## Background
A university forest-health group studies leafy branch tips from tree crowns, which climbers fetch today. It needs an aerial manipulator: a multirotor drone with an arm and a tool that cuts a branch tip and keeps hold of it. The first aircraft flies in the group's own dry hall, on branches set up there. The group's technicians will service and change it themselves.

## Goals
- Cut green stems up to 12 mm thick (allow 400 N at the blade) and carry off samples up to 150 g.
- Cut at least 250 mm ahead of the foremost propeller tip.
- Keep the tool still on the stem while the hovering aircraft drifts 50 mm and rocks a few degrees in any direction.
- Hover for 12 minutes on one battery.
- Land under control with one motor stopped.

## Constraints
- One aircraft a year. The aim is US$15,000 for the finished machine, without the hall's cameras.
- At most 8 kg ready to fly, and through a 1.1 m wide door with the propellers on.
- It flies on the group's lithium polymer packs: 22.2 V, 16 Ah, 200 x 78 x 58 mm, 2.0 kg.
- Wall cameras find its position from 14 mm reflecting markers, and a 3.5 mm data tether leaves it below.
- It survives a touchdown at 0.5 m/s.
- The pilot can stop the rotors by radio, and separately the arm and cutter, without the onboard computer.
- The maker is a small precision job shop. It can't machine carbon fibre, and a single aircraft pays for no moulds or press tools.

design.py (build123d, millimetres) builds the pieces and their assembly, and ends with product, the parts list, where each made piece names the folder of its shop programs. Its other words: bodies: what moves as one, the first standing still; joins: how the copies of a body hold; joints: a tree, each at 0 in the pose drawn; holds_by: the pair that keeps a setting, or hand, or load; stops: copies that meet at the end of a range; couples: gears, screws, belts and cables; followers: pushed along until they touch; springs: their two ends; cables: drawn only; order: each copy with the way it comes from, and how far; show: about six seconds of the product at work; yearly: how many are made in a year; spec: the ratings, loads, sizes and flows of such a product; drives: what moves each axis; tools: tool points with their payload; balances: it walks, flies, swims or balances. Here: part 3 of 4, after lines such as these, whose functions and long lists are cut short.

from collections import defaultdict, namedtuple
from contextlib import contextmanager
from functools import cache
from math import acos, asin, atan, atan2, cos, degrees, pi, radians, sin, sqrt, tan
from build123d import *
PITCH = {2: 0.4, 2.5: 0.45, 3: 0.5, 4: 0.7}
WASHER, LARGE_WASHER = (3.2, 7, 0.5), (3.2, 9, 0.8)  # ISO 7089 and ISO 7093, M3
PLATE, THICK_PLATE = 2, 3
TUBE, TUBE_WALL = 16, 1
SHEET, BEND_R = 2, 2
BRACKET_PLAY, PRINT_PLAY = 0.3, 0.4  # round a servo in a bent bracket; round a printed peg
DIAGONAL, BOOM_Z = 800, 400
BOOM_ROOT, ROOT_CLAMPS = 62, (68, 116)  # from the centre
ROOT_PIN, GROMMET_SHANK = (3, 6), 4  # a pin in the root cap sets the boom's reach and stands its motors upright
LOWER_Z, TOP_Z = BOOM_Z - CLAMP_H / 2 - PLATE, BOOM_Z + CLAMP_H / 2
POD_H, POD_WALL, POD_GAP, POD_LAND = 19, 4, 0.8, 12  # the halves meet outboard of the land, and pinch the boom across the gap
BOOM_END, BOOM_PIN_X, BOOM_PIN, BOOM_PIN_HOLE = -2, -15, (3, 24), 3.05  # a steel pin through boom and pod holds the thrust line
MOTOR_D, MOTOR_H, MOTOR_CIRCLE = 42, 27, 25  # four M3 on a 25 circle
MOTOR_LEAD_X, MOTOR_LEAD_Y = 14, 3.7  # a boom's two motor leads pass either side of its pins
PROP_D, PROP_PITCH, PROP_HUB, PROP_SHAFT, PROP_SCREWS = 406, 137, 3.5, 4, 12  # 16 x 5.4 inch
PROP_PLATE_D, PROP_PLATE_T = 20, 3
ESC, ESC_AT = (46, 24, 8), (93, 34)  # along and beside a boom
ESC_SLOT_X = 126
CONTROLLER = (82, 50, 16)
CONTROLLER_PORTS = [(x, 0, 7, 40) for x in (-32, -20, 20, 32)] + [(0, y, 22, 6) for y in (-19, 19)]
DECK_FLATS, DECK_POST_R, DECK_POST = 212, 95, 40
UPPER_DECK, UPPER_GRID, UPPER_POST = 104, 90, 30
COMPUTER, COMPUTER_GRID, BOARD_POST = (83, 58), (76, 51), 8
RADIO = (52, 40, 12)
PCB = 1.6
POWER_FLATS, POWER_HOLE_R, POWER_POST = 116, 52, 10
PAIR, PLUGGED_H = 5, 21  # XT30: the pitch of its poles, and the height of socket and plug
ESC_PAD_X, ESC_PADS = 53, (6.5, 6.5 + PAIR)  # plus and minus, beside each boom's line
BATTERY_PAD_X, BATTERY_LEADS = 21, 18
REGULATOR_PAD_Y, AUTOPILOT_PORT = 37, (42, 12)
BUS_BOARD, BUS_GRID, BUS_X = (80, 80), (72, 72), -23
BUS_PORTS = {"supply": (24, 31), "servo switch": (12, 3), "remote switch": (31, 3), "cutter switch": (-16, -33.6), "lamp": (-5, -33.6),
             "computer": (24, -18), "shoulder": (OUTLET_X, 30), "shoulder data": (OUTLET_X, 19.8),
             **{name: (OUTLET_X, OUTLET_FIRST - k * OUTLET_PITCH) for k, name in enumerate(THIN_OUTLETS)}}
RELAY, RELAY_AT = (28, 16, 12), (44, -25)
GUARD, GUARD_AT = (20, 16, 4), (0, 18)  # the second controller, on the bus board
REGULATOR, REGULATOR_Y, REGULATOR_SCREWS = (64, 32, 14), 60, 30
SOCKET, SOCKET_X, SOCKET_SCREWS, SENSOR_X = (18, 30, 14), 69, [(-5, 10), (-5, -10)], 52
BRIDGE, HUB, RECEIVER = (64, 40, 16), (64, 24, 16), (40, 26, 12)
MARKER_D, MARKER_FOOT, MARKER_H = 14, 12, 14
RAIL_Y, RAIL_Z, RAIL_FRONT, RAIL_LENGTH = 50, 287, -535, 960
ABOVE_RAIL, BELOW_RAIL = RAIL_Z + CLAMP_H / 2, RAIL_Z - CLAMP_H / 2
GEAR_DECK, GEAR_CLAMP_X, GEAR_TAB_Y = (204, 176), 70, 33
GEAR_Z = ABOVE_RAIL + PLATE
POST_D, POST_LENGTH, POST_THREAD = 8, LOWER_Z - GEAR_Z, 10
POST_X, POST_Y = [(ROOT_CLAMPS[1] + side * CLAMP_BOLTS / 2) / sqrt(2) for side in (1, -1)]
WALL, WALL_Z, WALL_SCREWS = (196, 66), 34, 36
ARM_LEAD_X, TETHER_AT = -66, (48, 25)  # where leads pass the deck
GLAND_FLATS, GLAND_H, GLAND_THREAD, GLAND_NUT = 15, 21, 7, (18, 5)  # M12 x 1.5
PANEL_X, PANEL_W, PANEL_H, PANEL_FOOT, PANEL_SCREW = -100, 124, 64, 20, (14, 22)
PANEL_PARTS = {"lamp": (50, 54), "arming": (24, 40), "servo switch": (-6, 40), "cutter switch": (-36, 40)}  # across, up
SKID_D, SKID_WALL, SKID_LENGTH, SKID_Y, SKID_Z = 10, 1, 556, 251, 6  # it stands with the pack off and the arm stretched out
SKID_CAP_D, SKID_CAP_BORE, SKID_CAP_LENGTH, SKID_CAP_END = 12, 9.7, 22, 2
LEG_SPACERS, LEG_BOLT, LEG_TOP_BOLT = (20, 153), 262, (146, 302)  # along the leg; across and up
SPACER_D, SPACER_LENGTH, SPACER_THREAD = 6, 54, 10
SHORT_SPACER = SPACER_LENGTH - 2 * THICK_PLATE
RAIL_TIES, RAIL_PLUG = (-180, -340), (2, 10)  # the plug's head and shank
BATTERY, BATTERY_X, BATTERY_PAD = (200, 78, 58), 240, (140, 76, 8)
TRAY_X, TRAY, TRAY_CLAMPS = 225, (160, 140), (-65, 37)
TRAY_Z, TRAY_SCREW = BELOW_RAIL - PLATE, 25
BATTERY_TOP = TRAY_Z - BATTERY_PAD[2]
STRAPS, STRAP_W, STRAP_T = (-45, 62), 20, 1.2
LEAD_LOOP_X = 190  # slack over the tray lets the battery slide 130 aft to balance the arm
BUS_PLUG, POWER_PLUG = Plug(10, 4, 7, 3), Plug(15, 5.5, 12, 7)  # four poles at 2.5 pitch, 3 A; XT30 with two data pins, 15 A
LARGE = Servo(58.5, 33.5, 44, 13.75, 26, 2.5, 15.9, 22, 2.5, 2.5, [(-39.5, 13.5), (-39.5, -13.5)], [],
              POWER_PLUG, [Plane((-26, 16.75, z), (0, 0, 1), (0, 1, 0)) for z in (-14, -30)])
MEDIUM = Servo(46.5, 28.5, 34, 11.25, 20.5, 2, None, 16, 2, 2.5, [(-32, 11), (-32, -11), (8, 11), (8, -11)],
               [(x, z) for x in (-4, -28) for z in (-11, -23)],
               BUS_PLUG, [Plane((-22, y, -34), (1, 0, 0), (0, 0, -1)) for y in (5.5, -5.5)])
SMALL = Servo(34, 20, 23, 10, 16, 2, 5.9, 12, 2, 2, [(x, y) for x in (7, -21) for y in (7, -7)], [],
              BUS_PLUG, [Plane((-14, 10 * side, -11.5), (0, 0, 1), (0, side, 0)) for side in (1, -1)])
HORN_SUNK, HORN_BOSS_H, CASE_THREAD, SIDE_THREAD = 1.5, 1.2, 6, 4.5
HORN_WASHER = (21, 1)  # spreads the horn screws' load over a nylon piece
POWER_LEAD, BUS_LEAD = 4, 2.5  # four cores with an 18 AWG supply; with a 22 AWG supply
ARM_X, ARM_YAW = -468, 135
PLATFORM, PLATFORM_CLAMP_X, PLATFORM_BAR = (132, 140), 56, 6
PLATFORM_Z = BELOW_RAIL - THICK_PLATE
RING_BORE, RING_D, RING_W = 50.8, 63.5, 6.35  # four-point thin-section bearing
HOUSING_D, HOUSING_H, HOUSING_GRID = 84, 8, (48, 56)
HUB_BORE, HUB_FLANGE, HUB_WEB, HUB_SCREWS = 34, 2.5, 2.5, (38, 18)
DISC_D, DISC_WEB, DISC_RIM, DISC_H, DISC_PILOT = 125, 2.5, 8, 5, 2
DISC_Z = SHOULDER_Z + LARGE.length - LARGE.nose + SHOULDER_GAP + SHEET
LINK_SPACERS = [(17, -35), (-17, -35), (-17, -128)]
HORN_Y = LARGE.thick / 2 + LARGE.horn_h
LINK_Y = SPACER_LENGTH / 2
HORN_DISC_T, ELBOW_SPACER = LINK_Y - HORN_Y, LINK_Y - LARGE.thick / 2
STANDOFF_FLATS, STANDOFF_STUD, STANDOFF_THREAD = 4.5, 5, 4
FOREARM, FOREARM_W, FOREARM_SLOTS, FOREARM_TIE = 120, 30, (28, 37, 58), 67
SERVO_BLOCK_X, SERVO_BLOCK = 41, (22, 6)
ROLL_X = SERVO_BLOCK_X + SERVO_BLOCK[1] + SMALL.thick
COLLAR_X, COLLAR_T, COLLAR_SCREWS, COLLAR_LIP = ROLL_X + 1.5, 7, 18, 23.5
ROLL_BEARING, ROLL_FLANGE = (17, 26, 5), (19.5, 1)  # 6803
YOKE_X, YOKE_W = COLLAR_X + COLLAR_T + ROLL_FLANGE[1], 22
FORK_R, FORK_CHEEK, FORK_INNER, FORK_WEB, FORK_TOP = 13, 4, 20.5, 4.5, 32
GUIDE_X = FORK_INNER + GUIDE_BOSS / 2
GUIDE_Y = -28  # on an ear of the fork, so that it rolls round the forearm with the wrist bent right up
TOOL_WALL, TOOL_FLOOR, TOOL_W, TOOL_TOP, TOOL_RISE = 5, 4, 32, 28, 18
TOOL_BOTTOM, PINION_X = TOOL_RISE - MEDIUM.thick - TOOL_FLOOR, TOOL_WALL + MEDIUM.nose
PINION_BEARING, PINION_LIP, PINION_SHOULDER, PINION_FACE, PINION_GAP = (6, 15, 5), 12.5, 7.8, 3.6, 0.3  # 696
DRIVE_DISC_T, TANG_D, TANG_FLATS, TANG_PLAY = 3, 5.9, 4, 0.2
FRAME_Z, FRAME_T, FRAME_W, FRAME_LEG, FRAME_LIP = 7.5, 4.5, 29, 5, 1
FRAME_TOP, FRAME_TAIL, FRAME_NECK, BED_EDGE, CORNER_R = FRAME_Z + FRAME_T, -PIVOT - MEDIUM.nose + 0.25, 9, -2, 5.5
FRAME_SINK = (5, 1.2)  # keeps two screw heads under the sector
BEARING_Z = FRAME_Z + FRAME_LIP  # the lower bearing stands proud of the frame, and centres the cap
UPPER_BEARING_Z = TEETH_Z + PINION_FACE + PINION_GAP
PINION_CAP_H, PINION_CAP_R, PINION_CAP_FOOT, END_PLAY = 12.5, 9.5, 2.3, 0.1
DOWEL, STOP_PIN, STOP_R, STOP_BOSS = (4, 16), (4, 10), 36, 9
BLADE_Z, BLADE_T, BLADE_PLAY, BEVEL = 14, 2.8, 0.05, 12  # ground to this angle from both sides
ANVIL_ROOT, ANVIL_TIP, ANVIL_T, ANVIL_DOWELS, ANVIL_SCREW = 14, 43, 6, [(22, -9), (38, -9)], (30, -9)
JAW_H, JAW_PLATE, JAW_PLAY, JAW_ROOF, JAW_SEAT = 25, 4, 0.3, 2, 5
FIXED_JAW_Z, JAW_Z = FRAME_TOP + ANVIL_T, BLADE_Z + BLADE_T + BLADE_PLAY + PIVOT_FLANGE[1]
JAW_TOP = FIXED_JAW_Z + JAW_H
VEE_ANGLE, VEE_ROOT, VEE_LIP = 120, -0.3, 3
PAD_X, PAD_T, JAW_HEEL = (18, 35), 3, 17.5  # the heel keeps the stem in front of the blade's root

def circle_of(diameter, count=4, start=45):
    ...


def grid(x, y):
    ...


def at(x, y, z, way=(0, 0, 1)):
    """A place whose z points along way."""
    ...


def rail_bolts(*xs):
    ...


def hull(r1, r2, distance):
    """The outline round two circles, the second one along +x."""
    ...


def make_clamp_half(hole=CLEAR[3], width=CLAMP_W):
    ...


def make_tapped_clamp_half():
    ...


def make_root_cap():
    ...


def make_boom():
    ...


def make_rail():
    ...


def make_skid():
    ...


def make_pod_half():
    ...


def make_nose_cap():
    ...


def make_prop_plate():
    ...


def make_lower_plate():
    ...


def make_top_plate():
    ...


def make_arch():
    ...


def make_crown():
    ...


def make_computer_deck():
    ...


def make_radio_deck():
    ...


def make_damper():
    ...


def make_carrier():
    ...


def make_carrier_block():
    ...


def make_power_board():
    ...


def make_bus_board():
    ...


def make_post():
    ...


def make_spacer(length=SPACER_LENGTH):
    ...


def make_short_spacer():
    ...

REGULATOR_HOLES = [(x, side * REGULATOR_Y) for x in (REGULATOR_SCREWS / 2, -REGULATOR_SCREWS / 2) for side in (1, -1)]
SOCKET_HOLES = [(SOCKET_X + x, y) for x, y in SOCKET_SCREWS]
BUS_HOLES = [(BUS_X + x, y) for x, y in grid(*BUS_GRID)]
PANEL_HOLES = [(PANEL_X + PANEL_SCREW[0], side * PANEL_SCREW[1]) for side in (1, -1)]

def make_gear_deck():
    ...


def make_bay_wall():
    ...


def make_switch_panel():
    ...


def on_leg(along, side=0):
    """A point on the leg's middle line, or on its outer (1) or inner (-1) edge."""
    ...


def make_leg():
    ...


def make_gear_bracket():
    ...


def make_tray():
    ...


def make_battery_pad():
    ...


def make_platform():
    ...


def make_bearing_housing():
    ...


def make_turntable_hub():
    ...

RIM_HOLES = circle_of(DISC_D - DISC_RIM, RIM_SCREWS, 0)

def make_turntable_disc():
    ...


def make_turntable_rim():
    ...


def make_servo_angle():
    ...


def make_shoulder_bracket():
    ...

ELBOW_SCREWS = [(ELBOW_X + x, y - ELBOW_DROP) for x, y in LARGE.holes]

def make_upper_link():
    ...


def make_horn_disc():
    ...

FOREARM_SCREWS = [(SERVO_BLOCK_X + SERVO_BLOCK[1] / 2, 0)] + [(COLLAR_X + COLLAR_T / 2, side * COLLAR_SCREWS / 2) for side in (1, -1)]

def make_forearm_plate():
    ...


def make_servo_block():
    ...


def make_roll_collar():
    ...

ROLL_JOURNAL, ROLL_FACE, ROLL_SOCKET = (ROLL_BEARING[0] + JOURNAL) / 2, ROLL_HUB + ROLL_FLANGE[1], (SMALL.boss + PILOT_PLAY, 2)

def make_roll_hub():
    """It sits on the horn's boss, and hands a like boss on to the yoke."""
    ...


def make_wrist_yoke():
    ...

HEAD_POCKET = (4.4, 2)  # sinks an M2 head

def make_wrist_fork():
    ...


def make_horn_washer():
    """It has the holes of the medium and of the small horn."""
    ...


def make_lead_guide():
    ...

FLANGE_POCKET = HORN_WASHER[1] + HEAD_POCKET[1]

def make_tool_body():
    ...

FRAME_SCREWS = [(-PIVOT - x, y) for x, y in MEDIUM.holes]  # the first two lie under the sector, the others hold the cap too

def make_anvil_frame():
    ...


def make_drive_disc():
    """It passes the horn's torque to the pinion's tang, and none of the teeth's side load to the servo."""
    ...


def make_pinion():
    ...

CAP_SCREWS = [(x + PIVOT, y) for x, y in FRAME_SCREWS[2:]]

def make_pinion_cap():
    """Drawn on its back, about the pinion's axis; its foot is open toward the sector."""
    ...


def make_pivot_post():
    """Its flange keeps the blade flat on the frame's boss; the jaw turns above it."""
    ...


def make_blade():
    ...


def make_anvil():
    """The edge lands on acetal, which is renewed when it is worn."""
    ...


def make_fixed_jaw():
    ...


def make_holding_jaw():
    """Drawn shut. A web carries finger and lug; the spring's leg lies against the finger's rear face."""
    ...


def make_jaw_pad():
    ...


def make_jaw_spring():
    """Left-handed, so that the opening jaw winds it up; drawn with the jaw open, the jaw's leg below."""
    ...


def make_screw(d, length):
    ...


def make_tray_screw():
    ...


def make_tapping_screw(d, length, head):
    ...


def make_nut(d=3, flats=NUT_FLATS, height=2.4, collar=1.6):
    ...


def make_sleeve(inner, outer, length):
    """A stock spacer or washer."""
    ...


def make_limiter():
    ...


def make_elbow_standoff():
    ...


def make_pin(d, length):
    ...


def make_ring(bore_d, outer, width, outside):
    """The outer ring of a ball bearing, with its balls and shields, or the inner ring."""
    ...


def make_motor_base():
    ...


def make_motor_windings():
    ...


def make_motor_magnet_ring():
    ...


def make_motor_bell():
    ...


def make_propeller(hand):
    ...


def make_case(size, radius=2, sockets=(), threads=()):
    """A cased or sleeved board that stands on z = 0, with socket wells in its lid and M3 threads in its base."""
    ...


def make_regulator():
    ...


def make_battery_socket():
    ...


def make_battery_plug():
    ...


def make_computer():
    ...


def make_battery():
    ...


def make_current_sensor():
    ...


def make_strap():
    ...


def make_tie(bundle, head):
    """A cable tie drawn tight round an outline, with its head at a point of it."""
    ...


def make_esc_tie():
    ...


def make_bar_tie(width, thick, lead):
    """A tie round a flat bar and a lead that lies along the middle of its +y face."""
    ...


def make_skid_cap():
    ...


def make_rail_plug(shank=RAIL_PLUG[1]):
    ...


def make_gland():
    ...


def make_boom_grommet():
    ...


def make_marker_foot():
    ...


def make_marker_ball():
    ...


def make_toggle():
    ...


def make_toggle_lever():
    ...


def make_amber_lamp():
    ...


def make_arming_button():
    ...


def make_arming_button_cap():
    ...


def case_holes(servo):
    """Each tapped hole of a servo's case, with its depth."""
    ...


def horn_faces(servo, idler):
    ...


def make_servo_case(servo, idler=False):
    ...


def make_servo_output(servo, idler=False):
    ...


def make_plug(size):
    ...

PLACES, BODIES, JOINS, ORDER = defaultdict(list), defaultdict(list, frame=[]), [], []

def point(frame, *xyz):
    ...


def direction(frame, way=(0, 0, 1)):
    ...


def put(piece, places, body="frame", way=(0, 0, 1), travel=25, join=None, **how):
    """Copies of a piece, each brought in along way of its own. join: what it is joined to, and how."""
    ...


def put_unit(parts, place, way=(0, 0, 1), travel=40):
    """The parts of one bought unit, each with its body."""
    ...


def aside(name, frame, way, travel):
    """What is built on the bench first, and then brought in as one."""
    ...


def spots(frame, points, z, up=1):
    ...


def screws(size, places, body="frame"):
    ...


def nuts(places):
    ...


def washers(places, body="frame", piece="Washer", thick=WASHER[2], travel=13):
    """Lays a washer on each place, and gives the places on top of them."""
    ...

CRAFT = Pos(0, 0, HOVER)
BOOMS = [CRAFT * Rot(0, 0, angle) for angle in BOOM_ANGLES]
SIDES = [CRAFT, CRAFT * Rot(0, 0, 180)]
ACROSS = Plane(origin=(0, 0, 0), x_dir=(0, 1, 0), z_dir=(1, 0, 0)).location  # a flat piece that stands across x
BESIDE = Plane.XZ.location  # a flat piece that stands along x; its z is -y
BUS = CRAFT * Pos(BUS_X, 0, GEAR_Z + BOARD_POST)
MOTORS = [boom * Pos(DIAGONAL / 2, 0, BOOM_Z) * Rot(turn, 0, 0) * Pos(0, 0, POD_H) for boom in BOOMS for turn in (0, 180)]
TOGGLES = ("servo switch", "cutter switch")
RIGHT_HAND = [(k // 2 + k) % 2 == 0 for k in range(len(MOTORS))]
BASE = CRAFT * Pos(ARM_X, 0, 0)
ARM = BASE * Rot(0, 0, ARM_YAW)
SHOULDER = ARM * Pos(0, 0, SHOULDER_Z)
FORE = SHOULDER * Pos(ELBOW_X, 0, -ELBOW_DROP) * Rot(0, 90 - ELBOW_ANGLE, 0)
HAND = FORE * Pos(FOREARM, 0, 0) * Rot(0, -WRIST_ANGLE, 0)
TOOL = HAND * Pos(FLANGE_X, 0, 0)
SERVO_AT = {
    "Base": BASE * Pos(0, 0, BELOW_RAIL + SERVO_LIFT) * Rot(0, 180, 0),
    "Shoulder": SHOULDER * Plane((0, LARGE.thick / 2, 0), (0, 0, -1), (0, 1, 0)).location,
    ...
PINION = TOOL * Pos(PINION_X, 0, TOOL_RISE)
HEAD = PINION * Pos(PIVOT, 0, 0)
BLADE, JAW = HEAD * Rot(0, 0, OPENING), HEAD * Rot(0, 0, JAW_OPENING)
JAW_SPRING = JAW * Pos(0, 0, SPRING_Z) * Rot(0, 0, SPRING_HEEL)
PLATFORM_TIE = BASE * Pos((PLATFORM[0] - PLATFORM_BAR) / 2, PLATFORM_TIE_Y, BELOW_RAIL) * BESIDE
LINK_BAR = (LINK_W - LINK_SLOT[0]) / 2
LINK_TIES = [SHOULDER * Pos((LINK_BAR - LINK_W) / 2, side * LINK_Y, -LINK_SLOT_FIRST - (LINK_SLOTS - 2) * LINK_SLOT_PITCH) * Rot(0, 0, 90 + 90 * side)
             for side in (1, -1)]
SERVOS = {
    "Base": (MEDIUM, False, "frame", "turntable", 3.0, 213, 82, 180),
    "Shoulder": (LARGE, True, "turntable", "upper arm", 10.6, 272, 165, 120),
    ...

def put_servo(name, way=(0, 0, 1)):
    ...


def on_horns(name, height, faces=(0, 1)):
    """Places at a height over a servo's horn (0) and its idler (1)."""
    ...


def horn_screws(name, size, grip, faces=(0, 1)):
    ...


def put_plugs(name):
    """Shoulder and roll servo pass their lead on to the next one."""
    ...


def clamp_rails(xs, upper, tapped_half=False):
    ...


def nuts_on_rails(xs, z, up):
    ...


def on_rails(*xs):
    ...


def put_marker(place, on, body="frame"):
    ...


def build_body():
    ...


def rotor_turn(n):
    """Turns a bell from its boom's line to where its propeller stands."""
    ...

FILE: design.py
def panel_place(part):
    y, z = PANEL_PARTS[part]
    return CRAFT * Plane((PANEL_X, y, GEAR_Z + z), (0, -1, 0), (-1, 0, 0)).location


def build_gear():
    with aside("landing gear", CRAFT, (0, 0, -1), 30):
        inner, outer = SHORT_SPACER / 2, SPACER_LENGTH / 2
        top_bolts, leg_bolts = [on_leg(LEG_BOLT), LEG_TOP_BOLT], [on_leg(along) for along in LEG_SPACERS]
        put("Gear bracket", CRAFT * Pos(-outer, 0, 0) * ACROSS)
        put("Short spacer", [CRAFT * ACROSS * Pos(side * y, z, -inner) for side in (1, -1) for y, z in top_bolts])
        put("Gear bracket", CRAFT * Pos(inner, 0, 0) * ACROSS)
        for side in SIDES:
            across = side * ACROSS
            put("Leg", across * Pos(0, 0, -outer - THICK_PLATE), way=(0, 0, -1))
            put("Spacer", spots(across, leg_bolts, -outer))
            put("Leg", across * Pos(0, 0, outer))
            for up in (1, -1):
                screws("M3x12", spots(across, top_bolts, up * (outer + THICK_PLATE), up))
                screws("M3x10", spots(across, leg_bolts, up * (outer + THICK_PLATE), up))
            foot_spacer = f"Spacer-{len(PLACES['Spacer']) - 1}"
            skid = put("Skid", side * Pos(0, SKID_Y, SKID_Z), way=(0, 0, -1))[0]
            lean = degrees(atan2(leg_bolts[0][1] - SKID_Z, leg_bolts[0][0] - SKID_Y))
            ties = put("Skid tie", [across * Pos(SKID_Y, SKID_Z, up * (outer - 3)) * Rot(0, 0, lean) for up in (1, -1)], in_place="tied",
                       join=(skid, "tie"))
            JOINS.extend([tie, foot_spacer, "tie"] for tie in ties)
            put("Skid cap", [side * at(up * (SKID_LENGTH / 2 + SKID_CAP_END), SKID_Y, SKID_Z, (up, 0, 0)) for up in (1, -1)], join=(skid, "press"))
        put("Rail", on_rails(RAIL_FRONT), way=(-1, 0, 0), travel=RAIL_FRONT + RAIL_LENGTH + 40)
        clamps = (GEAR_CLAMP_X, -GEAR_CLAMP_X)
        clamp_rails(clamps, upper=True, tapped_half=True)
        clamp_rails(clamps, upper=False)
        screws("M3x30", spots(CRAFT, rail_bolts(*clamps), BELOW_RAIL, -1))
        with aside("gear deck", CRAFT, (0, 0, 1), 20):
            put("Gear deck", CRAFT * Pos(0, 0, ABOVE_RAIL))
            put("Tether gland", spots(CRAFT, [TETHER_AT], GEAR_Z))
            put("Gland nut", spots(CRAFT, [TETHER_AT], ABOVE_RAIL, -1))
            put("Servo regulator", CRAFT * Pos(0, REGULATOR_Y, GEAR_Z))
            put("Computer regulator", CRAFT * Pos(0, -REGULATOR_Y, GEAR_Z))
            put("Battery socket", CRAFT * Pos(SOCKET_X, 0, GEAR_Z))
            screws("M3x6", spots(CRAFT, REGULATOR_HOLES + SOCKET_HOLES, ABOVE_RAIL, -1))
            put("Current sensor", CRAFT * Pos(SENSOR_X, BATTERY_LEADS / 2, GEAR_Z), join=("Gear deck-1", "glue"))
            put("Remote switch", spots(CRAFT, [RELAY_AT], GEAR_Z), join=("Gear deck-1", "glue"))
            put("Board standoff", spots(CRAFT, BUS_HOLES, GEAR_Z))
            screws("M3x5", spots(CRAFT, BUS_HOLES, ABOVE_RAIL, -1))
            put("Bus board", BUS)
            put("Joint guard", BUS * Pos(*GUARD_AT, PCB), join=("Bus board-1", "glue"))
            screws("M3x5", spots(BUS, grid(*BUS_GRID), PCB))
        nuts_on_rails(clamps, GEAR_Z, 1)
        put("Switch panel", CRAFT * Pos(PANEL_X, 0, GEAR_Z) * Rot(0, 0, -90))
        screws("M3x10", spots(CRAFT, PANEL_HOLES, GEAR_Z + SHEET))
        nuts(spots(CRAFT, PANEL_HOLES, ABOVE_RAIL, -1))
        for toggle in TOGGLES:
            put_unit([("Toggle switch", "frame"), ("Toggle lever", toggle)], panel_place(toggle), (0, 0, -1), 30)
            put("Panel nut", panel_place(toggle), travel=30)
        put("Amber lamp", panel_place("lamp"))
        put_unit([("Arming button", "frame"), ("Arming button cap", "arming")], panel_place("arming"))
        put("Panel nut", [panel_place(part) * Pos(0, 0, -SHEET) * Rot(180, 0, 0) for part in ("lamp", "arming")], travel=22)
    screws("M3x10", spots(CRAFT, grid(2 * POST_X, 2 * POST_Y), ABOVE_RAIL, -1))
    for side in SIDES:
        wall = side * Pos(0, -POST_Y - POST_D / 2, GEAR_Z + WALL_Z) * BESIDE
        put("Bay wall", wall, way=(1, 0, 0), travel=WALL[0] + 10)
        screws("M3x8", spots(wall, grid(2 * POST_X, WALL_SCREWS), PLATE))


def build_tool():
    put("Tool body", TOOL, "tool", way=(1, 0, 0))
    grip = TOOL_WALL - FLANGE_POCKET
    put("Horn washer", [place * Rot(0, 0, 45) for place in on_horns("Twist", grip)], "tool")
    horn_screws("Twist", "M2x6", grip + HORN_WASHER[1])
    with aside("cutting head", TOOL, (0, 0, 1), 50):
        put_servo("Cutter")
        put("Drive disc", PINION * Pos(0, 0, MEDIUM.horn_h), "pinion")
        horn_screws("Cutter", "M2x6", DRIVE_DISC_T)
        with aside("anvil frame", HEAD, (0, 0, 1), 20):
            put("Anvil frame", HEAD, "tool")
            put("Stop pin", HEAD * Pos(-STOP_R, 0, FRAME_Z), "tool", join=("Anvil frame-1", "glue"))
            put("Anvil dowel", spots(HEAD, ANVIL_DOWELS, FRAME_Z), "tool", join=("Anvil frame-1", "glue"))
        screws("M2.5x16", spots(HEAD, FRAME_SCREWS[:2], FRAME_TOP - FRAME_SINK[1]), "tool")
        with aside("pinion", HEAD, (0, 0, 1), 25):
            put("Pinion", PINION, "pinion")
            for z, way in ((BEARING_Z, -1), (UPPER_BEARING_Z, 1)):
                _, inner = put_unit([("Pinion bearing outer ring", "tool"), ("Pinion bearing inner ring", "pinion")], PINION * Pos(0, 0, z),
                                    (0, 0, way), 15)
                JOINS.append([inner, "Pinion-1", "press"])
        put("Blade", BLADE * Pos(0, 0, BLADE_Z), "blade", path=[[3.4 * v for v in direction(HEAD, (1, 0, 0))], [20 * v for v in direction(HEAD)]])
        put("Pivot post", HEAD, "tool", travel=10)
        screws("M3x8", washers(spots(HEAD, [(0, 0)], FRAME_Z, -1), "tool", "Large washer", LARGE_WASHER[2]), "tool")
        cap = PINION * Pos(0, 0, FRAME_TOP + PINION_CAP_H)
        put("Pinion cap", cap * Rot(180, 0, 0), "tool", way=(0, 0, -1))
        screws("M2.5x30", spots(cap, CAP_SCREWS, 0), "tool")
        put("Anvil", HEAD * Pos(0, 0, FRAME_TOP), "tool")
        with aside("holding jaw", HEAD, (0, 0, 1), 35):
            put("Holding jaw", JAW * Pos(0, 0, JAW_Z), "jaw")
            put("Jaw pad", JAW * Pos(sum(PAD_X) / 2, VEE_LIP + PAD_T, (JAW_Z + JAW_TOP) / 2) * BESIDE, "jaw", join=("Holding jaw-1", "glue"))
        put("Jaw spring", JAW_SPRING, "tool")
        put("Fixed jaw", HEAD * Pos(0, 0, FIXED_JAW_Z), "tool", travel=30)
        screws("M3x16", washers(spots(HEAD, [ANVIL_SCREW], FIXED_JAW_Z + JAW_SEAT), "tool", travel=JAW_H), "tool")
    screws("M2.5x8", spots(SERVO_AT["Cutter"], MEDIUM.holes, -MEDIUM.thick - TOOL_FLOOR, -1), "tool")
    put_marker(TOOL * Pos(MARKER_FOOT / 2, 0, TOOL_BOTTOM) * Rot(180, 0, 0), "Tool body-1", "tool")


def build_forearm():
    """It is built up on its far plate, and each part is screwed fast as it is placed."""
    put_servo("Elbow")
    put_plugs("Elbow")
    put("Elbow standoff", [SERVO_AT["Elbow"] * place for place, _ in case_holes(LARGE)], "upper arm", travel=STANDOFF_STUD + 2)
    far, near = [FORE * Pos(0, y, 0) * BESIDE for y in (-HORN_Y, HORN_Y + PLATE)]
    put("Forearm plate", far, "forearm")
    horn_screws("Elbow", "M2.5x5", PLATE, [0])
    with aside("roll servo", FORE, (0, 1, 0), 30):
        put("Servo block", FORE * Pos(SERVO_BLOCK_X, 0, 0) * ACROSS, "forearm")
        put_servo("Roll")
        screws("M2x10", spots(SERVO_AT["Roll"], SMALL.holes, SERVO_BLOCK_X - ROLL_X, -1), "forearm")
    screws("M2.5x8", spots(far, FOREARM_SCREWS[:1], PLATE), "forearm")
    put("Roll collar", FORE * Pos(COLLAR_X, 0, 0) * ACROSS, "forearm")
    screws("M2.5x8", spots(far, FOREARM_SCREWS[1:], PLATE), "forearm")
    with aside("roll hub", FORE, (1, 0, 0), 20):  # the bearing is pressed on by its inner ring, on the bench
        put("Roll hub", SERVO_AT["Roll"] * Pos(0, 0, SMALL.horn_h), "wrist")
        outer, inner = put_unit([("Roll bearing outer ring", "forearm"), ("Roll bearing inner ring", "wrist")],
                                FORE * Pos(COLLAR_X + COLLAR_T - ROLL_BEARING[2], 0, 0) * ACROSS, (0, 0, -1))
    JOINS.extend([[inner, "Roll hub-1", "press"], [outer, "Roll collar-1", "glue"]])
    put("Wrist yoke", FORE * Pos(YOKE_X, 0, 0) * ACROSS, "wrist")
    horn_screws("Roll", "M2x12", ROLL_FACE + SHEET)
    put("Forearm plate", near, "forearm", way=(0, 0, -1))
    horn_screws("Elbow", "M2.5x5", PLATE, [1])
    screws("M2.5x8", spots(near, FOREARM_SCREWS, 0, -1), "forearm")
    put_servo("Pitch", (1, 0, 0))
    screws("M2.5x5", [SERVO_AT["Pitch"] * place * Pos(0, 0, SHEET + BRACKET_PLAY / 2) for place, depth in case_holes(MEDIUM)
                      if depth == SIDE_THREAD], "wrist")
    with aside("wrist fork", HAND, (1, 0, 0), 40):
        put("Wrist fork", HAND, "hand")
        put_servo("Twist")
        screws("M2x6", spots(SERVO_AT["Twist"], SMALL.holes, HEAD_POCKET[1] - FORK_WEB - SMALL.thick, -1), "hand")
        put("Lead guide", HAND * Pos(GUIDE_X, GUIDE_Y, FORK_TOP), "hand", join=("Wrist fork-1", "glue"))
    put("Horn washer", on_horns("Pitch", FORK_CHEEK), "hand")
    horn_screws("Pitch", "M2x8", FORK_CHEEK + HORN_WASHER[1])
    build_tool()

def build_arm():
    clamps = (ARM_X + PLATFORM_CLAMP_X, ARM_X - PLATFORM_CLAMP_X)
    clamp_rails(clamps, upper=False, tapped_half=True)
    clamp_rails(clamps, upper=True)
    screws("M3x30", spots(CRAFT, rail_bolts(*clamps), ABOVE_RAIL))
    with aside("arm", CRAFT, (0, 0, -1), 60):
        put("Bearing housing", BASE * Pos(0, 0, PLATFORM_Z))
        put_unit([("Turntable bearing outer ring", "frame"), ("Turntable bearing inner ring", "turntable")], BASE * Pos(0, 0, PLATFORM_Z - RING_W))
        put("Turntable hub", ARM * Pos(0, 0, PLATFORM_Z), "turntable")
        put("Platform", BASE * Pos(0, 0, PLATFORM_Z))
        with aside("base servo", BASE, (0, 0, 1), 20):
            put_servo("Base")
            put("Servo angle", [BASE * Rot(0, 0, turn) * Pos(0, MEDIUM.width / 2, BELOW_RAIL) for turn in (0, 180)], way=(0, 1, 0))
            screws("M2.5x5", [SERVO_AT["Base"] * at(x, side * (MEDIUM.width / 2 + SHEET), z, (0, side, 0)) for x, z in MEDIUM.side_holes[::2]
                              for side in (1, -1)])
        screws("M3x12", spots(BASE, grid(*HOUSING_GRID), BELOW_RAIL + SHEET))
        horn_screws("Base", "M2x5", HUB_WEB)
        put("Turntable disc", ARM * Pos(0, 0, DISC_Z), "turntable", way=(0, 0, -1))
        put("Shoulder bracket", ARM * Pos(0, 0, DISC_Z) * Rot(180, 0, 0), "turntable")
        screws("M3x14", spots(ARM, grid(*HUB_SCREWS), DISC_Z - SHEET, -1), "turntable")
        rim = ARM * Pos(0, 0, DISC_Z + DISC_WEB - DISC_H - THICK_PLATE)
        put("Turntable rim", rim, "turntable", way=(0, 0, -1))
        screws("M3x8", spots(rim, RIM_HOLES, 0, -1), "turntable")
        put_servo("Shoulder", (1, 0, 0))
        screws("M2.5x6", [SERVO_AT["Shoulder"] * place * Pos(0, 0, SHEET + BRACKET_PLAY / 2) for place, _ in case_holes(LARGE)], "turntable")
        far, near = SHOULDER * Pos(0, -LINK_Y, 0) * BESIDE, SHOULDER * Pos(0, LINK_Y + PLATE, 0) * BESIDE
        put("Horn disc", on_horns("Shoulder", 0, [1]), "upper arm")
        put("Upper link", far, "upper arm")
        horn_screws("Shoulder", "M2.5x8", HORN_DISC_T + PLATE, [1])
        put("Spacer", spots(far, LINK_SPACERS, 0, -1), "upper arm")
        screws("M3x8", spots(far, LINK_SPACERS, PLATE), "upper arm")
        with aside("forearm", ARM, (0, 1, 0), 60):
            build_forearm()
        screws("M2.5x5", spots(far, ELBOW_SCREWS, PLATE), "upper arm")
        put("Horn disc", on_horns("Shoulder", 0, [0]), "upper arm")
        put("Upper link", near, "upper arm", way=(0, 0, -1))
        horn_screws("Shoulder", "M2.5x8", HORN_DISC_T + PLATE, [0])
        screws("M3x8", spots(near, LINK_SPACERS, 0, -1), "upper arm")
        screws("M2.5x5", spots(near, ELBOW_SCREWS, 0, -1), "upper arm")
    nuts_on_rails(clamps, PLATFORM_Z, -1)
    for name in ("Base", "Shoulder", "Roll", "Pitch", "Twist", "Cutter"):
        put_plugs(name)
    for rail, name in zip(on_rails(RAIL_FRONT), ("Rail-1", "Rail-2")):
        put("Rail plug", [rail * at(0, 0, 0, (-1, 0, 0)), rail * at(RAIL_LENGTH, 0, 0, (1, 0, 0))], join=(name, "press"))
    put("Rail tie", [CRAFT * Pos(x, RAIL_Y, RAIL_Z) * ACROSS * Rot(0, 0, 180) for x in RAIL_TIES], in_place="tied", join=("Rail-1", "tie"))
    put("Platform tie", PLATFORM_TIE, in_place="tied", join=("Platform-1", "tie"))
    for place, link in zip(LINK_TIES, ("Upper link-2", "Upper link-1")):
        put("Link tie", place, "upper arm", in_place="tied", join=(link, "tie"))
    put("Forearm tie", FORE * Pos(FOREARM_TIE, 0, -FOREARM_W / 2) * ACROSS * Rot(0, 0, 180), "forearm",
        in_place="tied", join=("Forearm plate-1", "tie"))


def build_battery_and_rotors():
    clamps, tray = [TRAY_X + x for x in TRAY_CLAMPS], CRAFT * Pos(TRAY_X, 0, 0)
    clamp_rails(clamps, upper=True, tapped_half=True)
    clamp_rails(clamps, upper=False)
    put("Tray", tray * Pos(0, 0, TRAY_Z), way=(0, 0, -1))
    put("Tray screw", spots(CRAFT, rail_bolts(*clamps), TRAY_Z, -1), travel=TRAY_SCREW + 2)
    put("Battery pad", tray * Pos(0, 0, BATTERY_TOP), way=(0, 0, -1), join=("Tray-1", "glue"))
    put("Battery", CRAFT * Pos(BATTERY_X, 0, BATTERY_TOP), way=(0, 0, -1))
    put("Battery strap", [tray * Pos(x, 0, BELOW_RAIL) for x in STRAPS], in_place="tied", join=("Battery-1", "tie"))
    put("Battery plug", CRAFT * Pos(SOCKET_X + SOCKET[0], 0, GEAR_Z), way=(1, 0, 0), join=("Battery socket-1", "press"))
    for n, motor in enumerate(MOTORS):
        seat, body = motor * rotor_turn(n) * Pos(0, 0, MOTOR_H), f"rotor {n + 1}"
        put("Right-hand propeller" if RIGHT_HAND[n] else "Left-hand propeller", seat * Pos(0, 0, PROP_HUB / 2), body, travel=10)
        put("Prop plate", seat * Pos(0, 0, PROP_HUB), body, travel=10)
        screws("M3x10", spots(seat, circle_of(PROP_SCREWS, 2, 0), PROP_HUB + PROP_PLATE_T), body)


build_body()
build_gear()
build_arm()
build_battery_and_rotors()


def copies(piece, shape):
    return [place * shape for place in PLACES[piece]]


if __name__ == "__main__":
    assembly = Compound(children=[
        *copies("Lower plate", make_lower_plate()),  # Lower plate
        *copies("Power board standoff", make_sleeve(3, SPACER_D, POWER_POST)),  # Power board standoff
        *copies("Power board", make_power_board()),  # Power board
        *copies("Speed controller", make_case(ESC, 1)),  # Speed controller
        *copies("Controller tie", make_esc_tie()),  # Controller tie
        *copies("Tapped clamp half", make_tapped_clamp_half()),  # Tapped clamp half
        *copies("Clamp half", make_clamp_half()),  # Clamp half
        *copies("Boom", make_boom()),  # Boom
        *copies("Boom grommet", make_boom_grommet()),  # Boom grommet
        *copies("Boom pin", make_pin(*BOOM_PIN)),  # Boom pin
        *copies("Front pod half", make_pod_half()),  # Front pod half
        *copies("Motor base", make_motor_base()),  # Motor base
        *copies("Motor windings", make_motor_windings()),  # Motor windings
        *copies("Motor magnet ring", make_motor_magnet_ring()),  # Motor magnet ring
        *copies("Motor bell", make_motor_bell()),  # Motor bell
        *copies("Limiter", make_limiter()),  # Limiter
        *copies("Front nose cap", make_nose_cap()),  # Front nose cap
        *copies("Washer", make_sleeve(*WASHER)),  # Washer
        *copies("Lock nut", make_nut()),  # Lock nut
        *copies("Rear pod half", make_pod_half()),  # Rear pod half
        *copies("Rear nose cap", make_nose_cap()),  # Rear nose cap
        *copies("Root cap", make_root_cap()),  # Root cap
        *copies("Root pin", make_pin(*ROOT_PIN)),  # Root pin
        *copies("Carrier block", make_carrier_block()),  # Carrier block
        *copies("Top plate", make_top_plate()),  # Top plate
        *copies("Deck standoff", make_sleeve(3, SPACER_D, DECK_POST)),  # Deck standoff
        *copies("Post", make_post()),  # Post
        *copies("Damper", make_damper()),  # Damper
        *copies("Flight controller", make_case(CONTROLLER, 8, CONTROLLER_PORTS)),  # Flight controller
        *copies("Computer deck", make_computer_deck()),  # Computer deck
        *copies("Board standoff", make_sleeve(3, SPACER_D, BOARD_POST)),  # Board standoff
        *copies("Computer", make_computer()),  # Computer
        *copies("Radio deck standoff", make_sleeve(3, SPACER_D, UPPER_POST)),  # Radio deck standoff
        *copies("Radio deck", make_radio_deck()),  # Radio deck
        *copies("Telemetry radio", make_case(RADIO)),  # Telemetry radio
        *copies("Marker foot", make_marker_foot()),  # Marker foot
        *copies("Marker ball", make_marker_ball()),  # Marker ball
        *copies("Arch", make_arch()),  # Arch
        *copies("Crown", make_crown()),  # Crown
        *copies("Carrier", make_carrier()),  # Carrier
        *copies("Tapping screw", make_tapping_screw(2.9, 9.5, 5.5)),  # Tapping screw
        *copies("Wireless bridge", make_case(BRIDGE, 4)),  # Wireless bridge
        *copies("USB hub", make_case(HUB, 2, [(x, 0, 6, 14) for x in (-21, -7, 7, 21)])),  # USB hub
        *copies("Receiver", make_case(RECEIVER)),  # Receiver
        *copies("Gear bracket", make_gear_bracket()),  # Gear bracket
        *copies("Short spacer", make_short_spacer()),  # Short spacer
        *copies("Leg", make_leg()),  # Leg
        *copies("Spacer", make_spacer()),  # Spacer
        *copies("Skid", make_skid()),  # Skid
        *copies("Skid tie", make_tie(hull(SKID_D / 2, SPACER_D / 2, LEG_SPACERS[0]), (LEG_SPACERS[0] / 2, 6.5))),  # Skid tie
        *copies("Skid cap", make_skid_cap()),  # Skid cap
        *copies("Rail", make_rail()),  # Rail
        *copies("Gear deck", make_gear_deck()),  # Gear deck
        *copies("Tether gland", make_gland()),  # Tether gland
        *copies("Gland nut", make_nut(12, *GLAND_NUT, 0)),  # Gland nut
        *copies("Servo regulator", make_regulator()),  # Servo regulator
        *copies("Computer regulator", make_regulator()),  # Computer regulator
        *copies("Battery socket", make_battery_socket()),  # Battery socket
        *copies("Current sensor", make_current_sensor()),  # Current sensor
        *copies("Remote switch", make_case(RELAY)),  # Remote switch
        *copies("Bus board", make_bus_board()),  # Bus board
        *copies("Joint guard", make_case(GUARD, 1)),  # Joint guard
        *copies("Switch panel", make_switch_panel()),  # Switch panel
        *copies("Toggle switch", make_toggle()),  # Toggle switch
        *copies("Toggle lever", make_toggle_lever()),  # Toggle lever
        *copies("Panel nut", make_nut(12, 14, 2.5, 0)),  # Panel nut
        *copies("Amber lamp", make_amber_lamp()),  # Amber lamp
        *copies("Arming button", make_arming_button()),  # Arming button
        *copies("Arming button cap", make_arming_button_cap()),  # Arming button cap
        *copies("Bay wall", make_bay_wall()),  # Bay wall
        *copies("Bearing housing", make_bearing_housing()),  # Bearing housing
        *copies("Turntable bearing outer ring", make_ring(RING_BORE, RING_D, RING_W, True)),  # Turntable bearing outer ring
        *copies("Turntable bearing inner ring", make_ring(RING_BORE, RING_D, RING_W, False)),  # Turntable bearing inner ring
        *copies("Turntable hub", make_turntable_hub()),  # Turntable hub
        *copies("Platform", make_platform()),  # Platform
        *copies("Base servo", make_servo_case(*SERVOS["Base"][:2])),  # Base servo
        *copies("Base servo output", make_servo_output(*SERVOS["Base"][:2])),  # Base servo output
        *copies("Servo angle", make_servo_angle()),  # Servo angle
        *copies("Turntable disc", make_turntable_disc()),  # Turntable disc
        *copies("Turntable rim", make_turntable_rim()),  # Turntable rim
        *copies("Shoulder bracket", make_shoulder_bracket()),  # Shoulder bracket
        *copies("Shoulder servo", make_servo_case(*SERVOS["Shoulder"][:2])),  # Shoulder servo
        *copies("Shoulder servo output", make_servo_output(*SERVOS["Shoulder"][:2])),  # Shoulder servo output
        *copies("Horn disc", make_horn_disc()),  # Horn disc
        *copies("Upper link", make_upper_link()),  # Upper link
        *copies("Elbow standoff", make_elbow_standoff()),  # Elbow standoff
        *copies("Elbow servo", make_servo_case(*SERVOS["Elbow"][:2])),  # Elbow servo
        *copies("Elbow servo output", make_servo_output(*SERVOS["Elbow"][:2])),  # Elbow servo output
        *copies("Power plug", make_plug(POWER_PLUG)),  # Power plug
        *copies("Bus plug", make_plug(BUS_PLUG)),  # Bus plug
        *copies("Forearm plate", make_forearm_plate()),  # Forearm plate
        *copies("Servo block", make_servo_block()),  # Servo block
        *copies("Roll servo", make_servo_case(*SERVOS["Roll"][:2])),  # Roll servo
        *copies("Roll servo output", make_servo_output(*SERVOS["Roll"][:2])),  # Roll servo output
        *copies("Roll collar", make_roll_collar()),  # Roll collar
        *copies("Roll bearing outer ring", make_ring(*ROLL_BEARING, True)),  # Roll bearing outer ring
        *copies("Roll bearing inner ring", make_ring(*ROLL_BEARING, False)),  # Roll bearing inner ring
        *copies("Roll hub", make_roll_hub()),  # Roll hub
        *copies("Wrist yoke", make_wrist_yoke()),  # Wrist yoke
        *copies("Pitch servo", make_servo_case(*SERVOS["Pitch"][:2])),  # Pitch servo
        *copies("Pitch servo output", make_servo_output(*SERVOS["Pitch"][:2])),  # Pitch servo output
        *copies("Wrist fork", make_wrist_fork()),  # Wrist fork
        *copies("Twist servo", make_servo_case(*SERVOS["Twist"][:2])),  # Twist servo
        *copies("Twist servo output", make_servo_output(*SERVOS["Twist"][:2])),  # Twist servo output
        *copies("Lead guide", make_lead_guide()),  # Lead guide
        *copies("Horn washer", make_horn_washer()),  # Horn washer
        *copies("Tool body", make_tool_body()),  # Tool body
        *copies("Anvil frame", make_anvil_frame()),  # Anvil frame
        *copies("Stop pin", make_pin(*STOP_PIN)),  # Stop pin
        *copies("Anvil dowel", make_pin(*DOWEL)),  # Anvil dowel
        *copies("Cutter servo", make_servo_case(*SERVOS["Cutter"][:2])),  # Cutter servo
        *copies("Cutter servo output", make_servo_output(*SERVOS["Cutter"][:2])),  # Cutter servo output
        *copies("Drive disc", make_drive_disc()),  # Drive disc
        *copies("Pinion", make_pinion()),  # Pinion
        *copies("Pinion bearing outer ring", make_ring(*PINION_BEARING, True)),  # Pinion bearing outer ring
        *copies("Pinion bearing inner ring", make_ring(*PINION_BEARING, False)),  # Pinion bearing inner ring
        *copies("Pinion cap", make_pinion_cap()),  # Pinion cap
        *copies("Blade", make_blade()),  # Blade
        *copies("Pivot post", make_pivot_post()),  # Pivot post
        *copies("Large washer", make_sleeve(*LARGE_WASHER)),  # Large washer
        *copies("Anvil", make_anvil()),  # Anvil
        *copies("Fixed jaw", make_fixed_jaw()),  # Fixed jaw
        *copies("Holding jaw", make_holding_jaw()),  # Holding jaw
        *copies("Jaw pad", make_jaw_pad()),  # Jaw pad
        *copies("Jaw spring", make_jaw_spring()),  # Jaw spring
        *copies("Rail plug", make_rail_plug()),  # Rail plug
        *copies("Rail tie", make_tie(hull(TUBE / 2, 4.4, TUBE / 2 + 2.6), (0, TUBE / 2 + 2))),  # Rail tie
        *copies("Platform tie", make_bar_tie(PLATFORM_BAR, THICK_PLATE, (2.5, POWER_LEAD))),  # Platform tie
        *copies("Link tie", make_bar_tie(LINK_BAR, PLATE, (2 * BUS_LEAD, BUS_LEAD))),  # Link tie
        *copies("Forearm tie", make_bar_tie(2 * (HORN_Y + PLATE), FOREARM_W, (6, BUS_LEAD))),  # Forearm tie
        *copies("Tray", make_tray()),  # Tray
        *copies("Tray screw", make_tray_screw()),  # Tray screw
        *copies("Battery pad", make_battery_pad()),  # Battery pad
        *copies("Battery", make_battery()),  # Battery
        *copies("Battery strap", make_strap()),  # Battery strap
        *copies("Battery plug", make_battery_plug()),  # Battery plug
        *copies("Right-hand propeller", make_propeller(1)),  # Right-hand propeller
        *copies("Prop plate", make_prop_plate()),  # Prop plate
        *copies("Left-hand propeller", make_propeller(-1)),  # Left-hand propeller
        *copies("Screw M2.5x16", make_screw(2.5, 16)),  # Screw M2.5x16
        *copies("Screw M2.5x30", make_screw(2.5, 30)),  # Screw M2.5x30
        *copies("Screw M2.5x5", make_screw(2.5, 5)),  # Screw M2.5x5
        *copies("Screw M2.5x6", make_screw(2.5, 6)),  # Screw M2.5x6
        *copies("Screw M2.5x8", make_screw(2.5, 8)),  # Screw M2.5x8
        *copies("Screw M2x10", make_screw(2, 10)),  # Screw M2x10
        *copies("Screw M2x12", make_screw(2, 12)),  # Screw M2x12
        *copies("Screw M2x5", make_screw(2, 5)),  # Screw M2x5
        *copies("Screw M2x6", make_screw(2, 6)),  # Screw M2x6
        *copies("Screw M2x8", make_screw(2, 8)),  # Screw M2x8
        *copies("Screw M3x10", make_screw(3, 10)),  # Screw M3x10
        *copies("Screw M3x12", make_screw(3, 12)),  # Screw M3x12
        *copies("Screw M3x14", make_screw(3, 14)),  # Screw M3x14
        *copies("Screw M3x16", make_screw(3, 16)),  # Screw M3x16
        *copies("Screw M3x20", make_screw(3, 20)),  # Screw M3x20
        *copies("Screw M3x30", make_screw(3, 30)),  # Screw M3x30
        *copies("Screw M3x35", make_screw(3, 35)),  # Screw M3x35
        *copies("Screw M3x5", make_screw(3, 5)),  # Screw M3x5
        *copies("Screw M3x6", make_screw(3, 6)),  # Screw M3x6
        *copies("Screw M3x8", make_screw(3, 8)),  # Screw M3x8
    ])


# ---------------------------------------------------------------- pieces

LAMINATE = ("phenolic laminate", "black plastic")
BLACK_METAL = ("aluminium 6061-T6", "black anodised")
BRIGHT_METAL = ("aluminium 6061-T6", "plain aluminium")
BLACK_SHEET = ("aluminium 5052-H32", "black anodised")
BLACK_NYLON, RED_NYLON, WHITE_NYLON = ("PA12", "black plastic"), ("PA12", "#a8283c plastic"), ("PA12", "white plastic")
MADE = {
    **dict.fromkeys(["Lower plate", "Top plate", "Computer deck", "Radio deck", "Arch", "Crown", "Carrier", "Gear deck", "Bay wall",
                     "Leg", "Tray", "Platform", "Turntable rim", "Upper link", "Forearm plate"], LAMINATE),
    **dict.fromkeys(["Boom", "Rail", "Skid", "Clamp half", "Tapped clamp half", "Root cap", "Post", "Bearing housing", "Turntable hub",
                     "Turntable disc", "Servo block", "Roll collar", "Roll hub", "Pinion cap"], BLACK_METAL),
    **dict.fromkeys(["Spacer", "Short spacer", "Prop plate", "Horn disc", "Horn washer"], BRIGHT_METAL),
    **dict.fromkeys(["Switch panel", "Servo angle", "Shoulder bracket", "Wrist yoke"], BLACK_SHEET),
    **dict.fromkeys(["Front pod half", "Front nose cap", "Carrier block", "Lead guide"], BLACK_NYLON),
    **dict.fromkeys(["Rear pod half", "Rear nose cap"], RED_NYLON),
    **dict.fromkeys(["Wrist fork", "Tool body", "Holding jaw", "Fixed jaw"], WHITE_NYLON),
    **dict.fromkeys(["Gear bracket", "Anvil frame"], ("aluminium 7075-T6", "black anodised")),
    **dict.fromkeys(["Damper", "Battery pad"], ("foam", "grey foam")),
    **dict.fromkeys(["Power board", "Bus board"], ("FR4", "green")),
    **dict.fromkeys(["Blade", "Pinion", "Drive disc"], ("stainless steel 420", "ground steel")),
    "Pivot post": ("phosphor bronze", "bronze"),
    "Anvil": ("acetal (POM)", "white plastic"),
    "Jaw pad": ("rubber", "black rubber"),
    "Jaw spring": ("spring steel", "steel"),
}


def thread(place, d, depth, male=False, pitch=None, start=0):
    return {"male": male, "d": d, "pitch": pitch or PITCH[d], "from": point(place, 0, 0, -start), "to": point(place, 0, 0, -depth)}


def unit(name, material, finish, grams, threads=(), **more):
    return {"bought": name, "material": material, "finish": finish, "grams": grams, **({"threads": list(threads)} if threads else {}), **more}


def standoff(length):
    return unit(f"aluminium round spacer M3 x {length}, threaded, outside 6", "aluminium", "plain aluminium", round(0.06 * length, 1),
                [thread(Pos(0, 0, length), 3, length)])


def servo_parts(name):
    servo, idler, _, _, torque, gearing, grams, _ = SERVOS[name]
    sold = f"bus servo 12 V, {torque} N m, {gearing}:1 spur gears, 12-bit magnetic encoder, RS-485, {servo.length} x {servo.width} x {servo.thick}"
    sold += ", with idler" * idler + ", multi-turn" * (name == "Cutter")
    horn = [thread(face * Pos(x, y), servo.horn_m, servo.horn_h + HORN_SUNK) for face in horn_faces(servo, idler) for x, y in circle_of(servo.circle)]
    return {f"{name} servo": unit(sold, "aluminium", "black anodised", round(0.88 * grams),
                                  [thread(place, servo.m, depth) for place, depth in case_holes(servo)]),
            f"{name} servo output": unit(sold, "aluminium", "plain aluminium", round(0.12 * grams), horn)}


def bearing_parts(name, sold, grams):
    return {f"{name} bearing {ring} ring": unit(sold, "bearing steel", "ground steel", round(share * grams, 1))
            for ring, share in (("outer", 0.6), ("inner", 0.4))}


MOTOR = "brushless outrunner motor 3510, 380 KV, 25.2 V 18 A, shaft 4"
TOGGLE, BUTTON = "panel toggle switch, 12 bush, single pole, 15 A 28 V DC", "panel push button 12 mm, momentary, 1 A"
BATTERY_CONNECTOR = "anti-spark battery connector, 2 poles, 150 A"
REGULATOR_THREADS = [thread(at(side * REGULATOR_SCREWS / 2, 0, 0, (0, 0, -1)), 3, 5) for side in (1, -1)]
BOUGHT = {
    **{piece: {"bought": "ISO4762 " + piece.split()[1], "finish": "blackened steel"} for piece in PLACES if piece.startswith("Screw ")},
    "Lock nut": {"bought": "ISO10511 M3", "finish": "blackened steel"},
    "Tapping screw": {"bought": "TAPPING 2.9x9.5"},
    "Tray screw": {"bought": f"ISO7380 M3x{TRAY_SCREW}", "finish": "blackened steel"},
    "Washer": {"bought": "ISO7089 M3", "finish": "blackened steel"},
    "Large washer": unit("large washer M3, 3.2 x 9 x 0.8, ISO 7093", "stainless steel A2", "steel", 0.35),
    **{piece: {"bought": "ISO2338 {}x{}".format(*size)} for piece, size in (("Boom pin", BOOM_PIN), ("Root pin", ROOT_PIN), ("Anvil dowel", DOWEL))},
    "Stop pin": unit("hardened dowel pin 4 m6 x 10, steel, ISO 8734", "hardened steel, 60 HRC", "ground steel", 1),
    "Limiter": unit("headed compression limiter M3, 5 x 4, head 7 x 1", "aluminium", "plain aluminium", 0.2),
    "Power board standoff": standoff(POWER_POST), "Board standoff": standoff(BOARD_POST), "Deck standoff": standoff(DECK_POST),
    "Radio deck standoff": standoff(UPPER_POST),
    "Elbow standoff": unit("hexagon standoff M2.5 x 5, male-female, stud 5", "steel", "blackened steel", 0.7,
                           [thread(Pos(), LARGE.m, STANDOFF_STUD, True), thread(Pos(0, 0, ELBOW_SPACER), LARGE.m, STANDOFF_THREAD)]),
    "Motor base": unit(MOTOR, "aluminium", "plain aluminium", 17, [thread(at(x, y, 0, (0, 0, -1)), 3, 5) for x, y in circle_of(MOTOR_CIRCLE)]),
    "Motor windings": unit(MOTOR, "copper on silicon steel", "copper", 42),
    "Motor magnet ring": unit(MOTOR, "steel and magnets", "blackened steel", 26),
    "Motor bell": unit(MOTOR, "aluminium and steel", "plain aluminium", 12,
                       [thread(Pos(x, y, MOTOR_H), 3, 4) for x, y in circle_of(PROP_SCREWS, 2, 0)]),
    "Right-hand propeller": unit("carbon propeller 16 x 5.4, counter-clockwise", "carbon fibre", "dark grey plastic", 25),
    "Left-hand propeller": unit("carbon propeller 16 x 5.4, clockwise", "carbon fibre", "dark grey plastic", 25),
    "Speed controller": unit("brushless speed controller 30 A, 6 cells, sleeved, with XT30 plug and MR30 motor socket", "FR4 in heat-shrink",
                             "black plastic", 26),
    "Flight controller": unit("flight controller 5 V 2 W, two supply inputs, with gyroscopes and accelerometers", "ABS", "black plastic", 38),
    "Computer": unit("single-board computer 5 V 15 W, with heat sink", "FR4 and aluminium", "black anodised", 60),
    "Telemetry radio": unit("telemetry radio 5 V 0.5 W", "ABS", "black plastic", 22),
    "Wireless bridge": unit("wireless network bridge 5 V 2 W", "ABS", "grey plastic", 42),
    "USB hub": unit("USB hub 5 V, 4 ports", "ABS", "black plastic", 18),
    "Receiver": unit("radio control receiver 2.4 GHz, 5 V", "ABS", "black plastic", 12),
    "Servo regulator": unit("step-down regulator 25 V to 12 V 20 A", "aluminium", "black anodised", 45, REGULATOR_THREADS),
    "Computer regulator": unit("step-down regulator 25 V to 5 V 6 A", "aluminium", "black anodised", 40, REGULATOR_THREADS),
    "Current sensor": unit("Hall current sensor 200 A, 5 V", "PBT", "black plastic", 6),
    "Remote switch": unit("radio-controlled relay switch 5 V, contact 2 A", "ABS", "black plastic", 7),
    "Joint guard": unit("microcontroller module 12 V 0.5 W, with RS-485, 20 x 16 x 4", "FR4", "black plastic", 3),
    "Battery": unit("lithium polymer pack 6S 22.2 V 16 Ah 15C, with protection board and thermistor", "lithium polymer", "#303236 plastic", 2000),
    "Battery socket": unit(BATTERY_CONNECTOR + ", socket", "PA66 and brass", "yellow plastic", 10,
                           [thread(at(x, y, 0, (0, 0, -1)), 3, 5) for x, y in SOCKET_SCREWS]),
    "Battery plug": unit(BATTERY_CONNECTOR + ", plug", "PA66 and brass", "yellow plastic", 10),
    "Battery strap": unit("hook and loop strap 20 x 400", "webbing", "black fabric", 6, flexible=True),
    **{f"{what} tie": unit("cable tie 3.6 x 140, nylon, 180 N", "PA66", "black plastic", 0.5, flexible=True)
       for what in ("Controller", "Rail", "Platform", "Link")},
    "Forearm tie": unit("cable tie 3.6 x 200, nylon, 180 N", "PA66", "black plastic", 0.8, flexible=True),
    "Skid tie": unit("cable tie 3.6 x 140, nylon, 180 N", "PA66", "white plastic", 0.5, flexible=True),
    "Skid cap": unit("rubber end cap for 10 tube", "rubber", "black rubber", 1.2),
    "Rail plug": unit("soft plug for 16 x 1 tube", "TPE", "black rubber", 1.2),
    "Boom grommet": unit("soft open bush for 16 x 1 tube", "TPE", "black rubber", 1),
    "Tether gland": unit("nylon tether gland, M12 x 1.5, for 3.5 to 7", "PA6", "black plastic", 3.9, [thread(Pos(), 12, GLAND_THREAD, True, 1.5)]),
    "Gland nut": unit("nylon locknut M12 x 1.5", "PA6", "black plastic", 1, [thread(Pos(0, 0, GLAND_NUT[1]), 12, GLAND_NUT[1], pitch=1.5)]),
    "Marker foot": unit("reflective marker 14 on an adhesive foot", "ABS", "black plastic", 0.8),
    "Marker ball": unit("reflective marker 14 on an adhesive foot", "ABS", "light grey plastic", 1.2),
    "Toggle switch": unit(TOGGLE, "thermoset plastic", "black plastic", 13, [thread(Pos(0, 0, 10), 12, 12, True, 1)]),
    "Toggle lever": unit(TOGGLE, "brass", "blackened steel", 3),
    "Amber lamp": unit("panel indicator lamp 12 mm, LED, 12 V DC, amber", "PC", "#ffb52e plastic", 5, [thread(Pos(), 12, 22, True, 1)]),
    "Arming button": unit(BUTTON, "PA66", "black plastic", 4, [thread(Pos(), 12, 22, True, 1)]),
    "Arming button cap": unit(BUTTON, "PA66", "#8c2a20 plastic", 1),
    "Panel nut": unit("panel nut M12 x 1", "brass", "blackened steel", 1.5, [thread(Pos(0, 0, 2.5), 12, 2.5, pitch=1)]),
    "Bus plug": unit("keyed servo bus plug, 4 poles, 3 A, for 22 AWG", "PA66", "black plastic", 0.3),
    "Power plug": unit("keyed servo plug XT30 (2+2), 15 A, for 18 AWG", "PA66 and brass", "black plastic", 2),
    **{piece: entry for name in SERVOS for piece, entry in servo_parts(name).items()},
    **bearing_parts("Turntable", "thin section bearing 50.8 x 63.5 x 6.35, four-point, 4 kN", 39),
    **bearing_parts("Roll", "ball bearing 6803 ZZ C3, 17 x 26 x 5", 7.5),
    **bearing_parts("Pinion", "ball bearing 696 2RS C3, 6 x 15 x 5", 3.9),
}

# ---------------------------------------------------------------- cables

CABLES = []
RED, BLACK = "red rubber", "black rubber"


def route(d, finish, corners, frame=CRAFT):
    """A lead on the airframe: straight between its corners, and round them on a radius of three diameters and a fifth."""
    corners = [Vector(point(frame, *corner)) for corner in corners]
    ways = [(b - a).normalized() for a, b in zip(corners, corners[1:])]
    stations = [(corners[0], ways[0])]
    for corner, before, after in zip(corners[1:], ways, ways[1:]):
        reach = 3.2 * d * tan(radians(before.get_angle(after)) / 2)
        stations += [(corner - before * reach, before), (corner + after * reach, after)]
    stations.append((corners[-1], ways[-1]))
    through = [["frame", [round(v, 2) for v in place], [round(v, 4) for v in way]] for place, way in stations]
    CABLES.append({"d": d, "finish": finish, "through": through})
    return through


def hang(d, through, *stations):
    """A lead that loops from link to link, on from what is already laid. A station is a body, its frame, a point and the lead's direction there."""
    if not through:
        CABLES.append({"d": d, "finish": BLACK, "through": through})
    through.extend([body, point(frame, *place), direction(frame, Vector(way).normalized())] for body, frame, place, way in stations)


def plug_end(servo, socket, leaving):
    size, _, body = SERVOS[servo][:3]
    return body, SERVO_AT[servo] * size.sockets[socket].location, (0, 0, size.plug.proud), (0, 0, 1 if leaving else -1)


def port(name, *onward):
    """A lead's way up from a socket of the bus board to the height of its next corner."""
    x, y = BUS_PORTS[name]
    return [(BUS_X + x, y, GEAR_Z + BOARD_POST + PCB), (BUS_X + x, y, onward[0][2]), *onward]


def wire_power():
    pads, socket_z, esc_z = LOWER_Z - POWER_POST - PCB, GEAR_Z + SOCKET[2] / 2, LOWER_Z + PLATE + ESC[2] / 2
    front, middle = BATTERY_X - BATTERY[0] / 2, BATTERY_TOP - BATTERY[2] / 2
    for side, colour in ((1, RED), (-1, BLACK)):
        y = side * BATTERY_LEADS / 2
        low, high = BELOW_RAIL + 4.5, BELOW_RAIL + 40
        route(5.5, colour, [(front, y, middle), (front - 24, y, middle), (front - 24, y, low), (LEAD_LOOP_X, y, low), (LEAD_LOOP_X, y, high),
                            (front, y, high), (front - 30, y, socket_z), (SOCKET_X + 1.5 * SOCKET[0], y, socket_z)])
        route(5.5, colour, [(SOCKET_X - SOCKET[0] / 2, y, socket_z), (BATTERY_PAD_X, y, socket_z), (BATTERY_PAD_X, y, pads)])
        for flank in (1, -1):
            x, y = side * PAIR / 2, flank * (REGULATOR_Y - side * PAIR / 2)
            route(2, colour, [(x, flank * REGULATOR_PAD_Y, pads), (x, flank * REGULATOR_PAD_Y, 340), (46, y, 340), (46, y, socket_z),
                              (REGULATOR[0] / 2, y, socket_z)])
        x, y, high = BUS_X + BUS_PORTS["supply"][0] - side * PAIR / 2, REGULATOR_Y - side * PAIR / 2, 345 - 3 * side
        route(2.8, colour, [(-REGULATOR[0] / 2, y, socket_z), (-43, y, socket_z), (-43, y, 326), (x - 24, BUS_PORTS["supply"][1] - side * 3, high),
                            (x, BUS_PORTS["supply"][1], high), (x, BUS_PORTS["supply"][1], GEAR_Z + BOARD_POST + PCB)])
    route(3, BLACK, [(front + 8, 32, middle - BATTERY[2] / 2), (front + 6, 34, 200), (front - 10, 38, 185), (front - 14, 38, 165)])  # balance lead
    inner, outer = ESC_AT[0] - ESC[0] / 2, ESC_AT[0] + ESC[0] / 2
    over_wall, under_plug = GEAR_Z + WALL_Z + WALL[1] / 2 + 5, pads - PLUGGED_H - 8
    for boom in BOOMS:
        for side in (1, -1):
            y, lead_x = side * ESC_AT[1], DIAGONAL / 2 + MOTOR_LEAD_X
            route(4, BLACK, [(lead_x, side * 1.5, BOOM_Z + side * (POD_H + 7)), (lead_x, side * MOTOR_LEAD_Y, BOOM_Z),
                             (BOOM_ROOT - 14, side * MOTOR_LEAD_Y, BOOM_Z), (BOOM_ROOT - 14, y - side * 3, esc_z + 1),
                             (inner, y - side * 3, esc_z + 1)], boom)
            for pad, dy, colour in zip(ESC_PADS, (-4, 4), (RED, BLACK)):
                route(2.4, colour, [(outer, y + side * dy, esc_z), (ESC_SLOT_X, y + side * dy, esc_z), (ESC_SLOT_X, y + side * dy, over_wall),
                                    (82, side * (pad + 9), over_wall), (68, side * (pad + 4), under_plug), (ESC_PAD_X, side * pad, under_plug),
                                    (ESC_PAD_X, side * pad, pads)], boom)
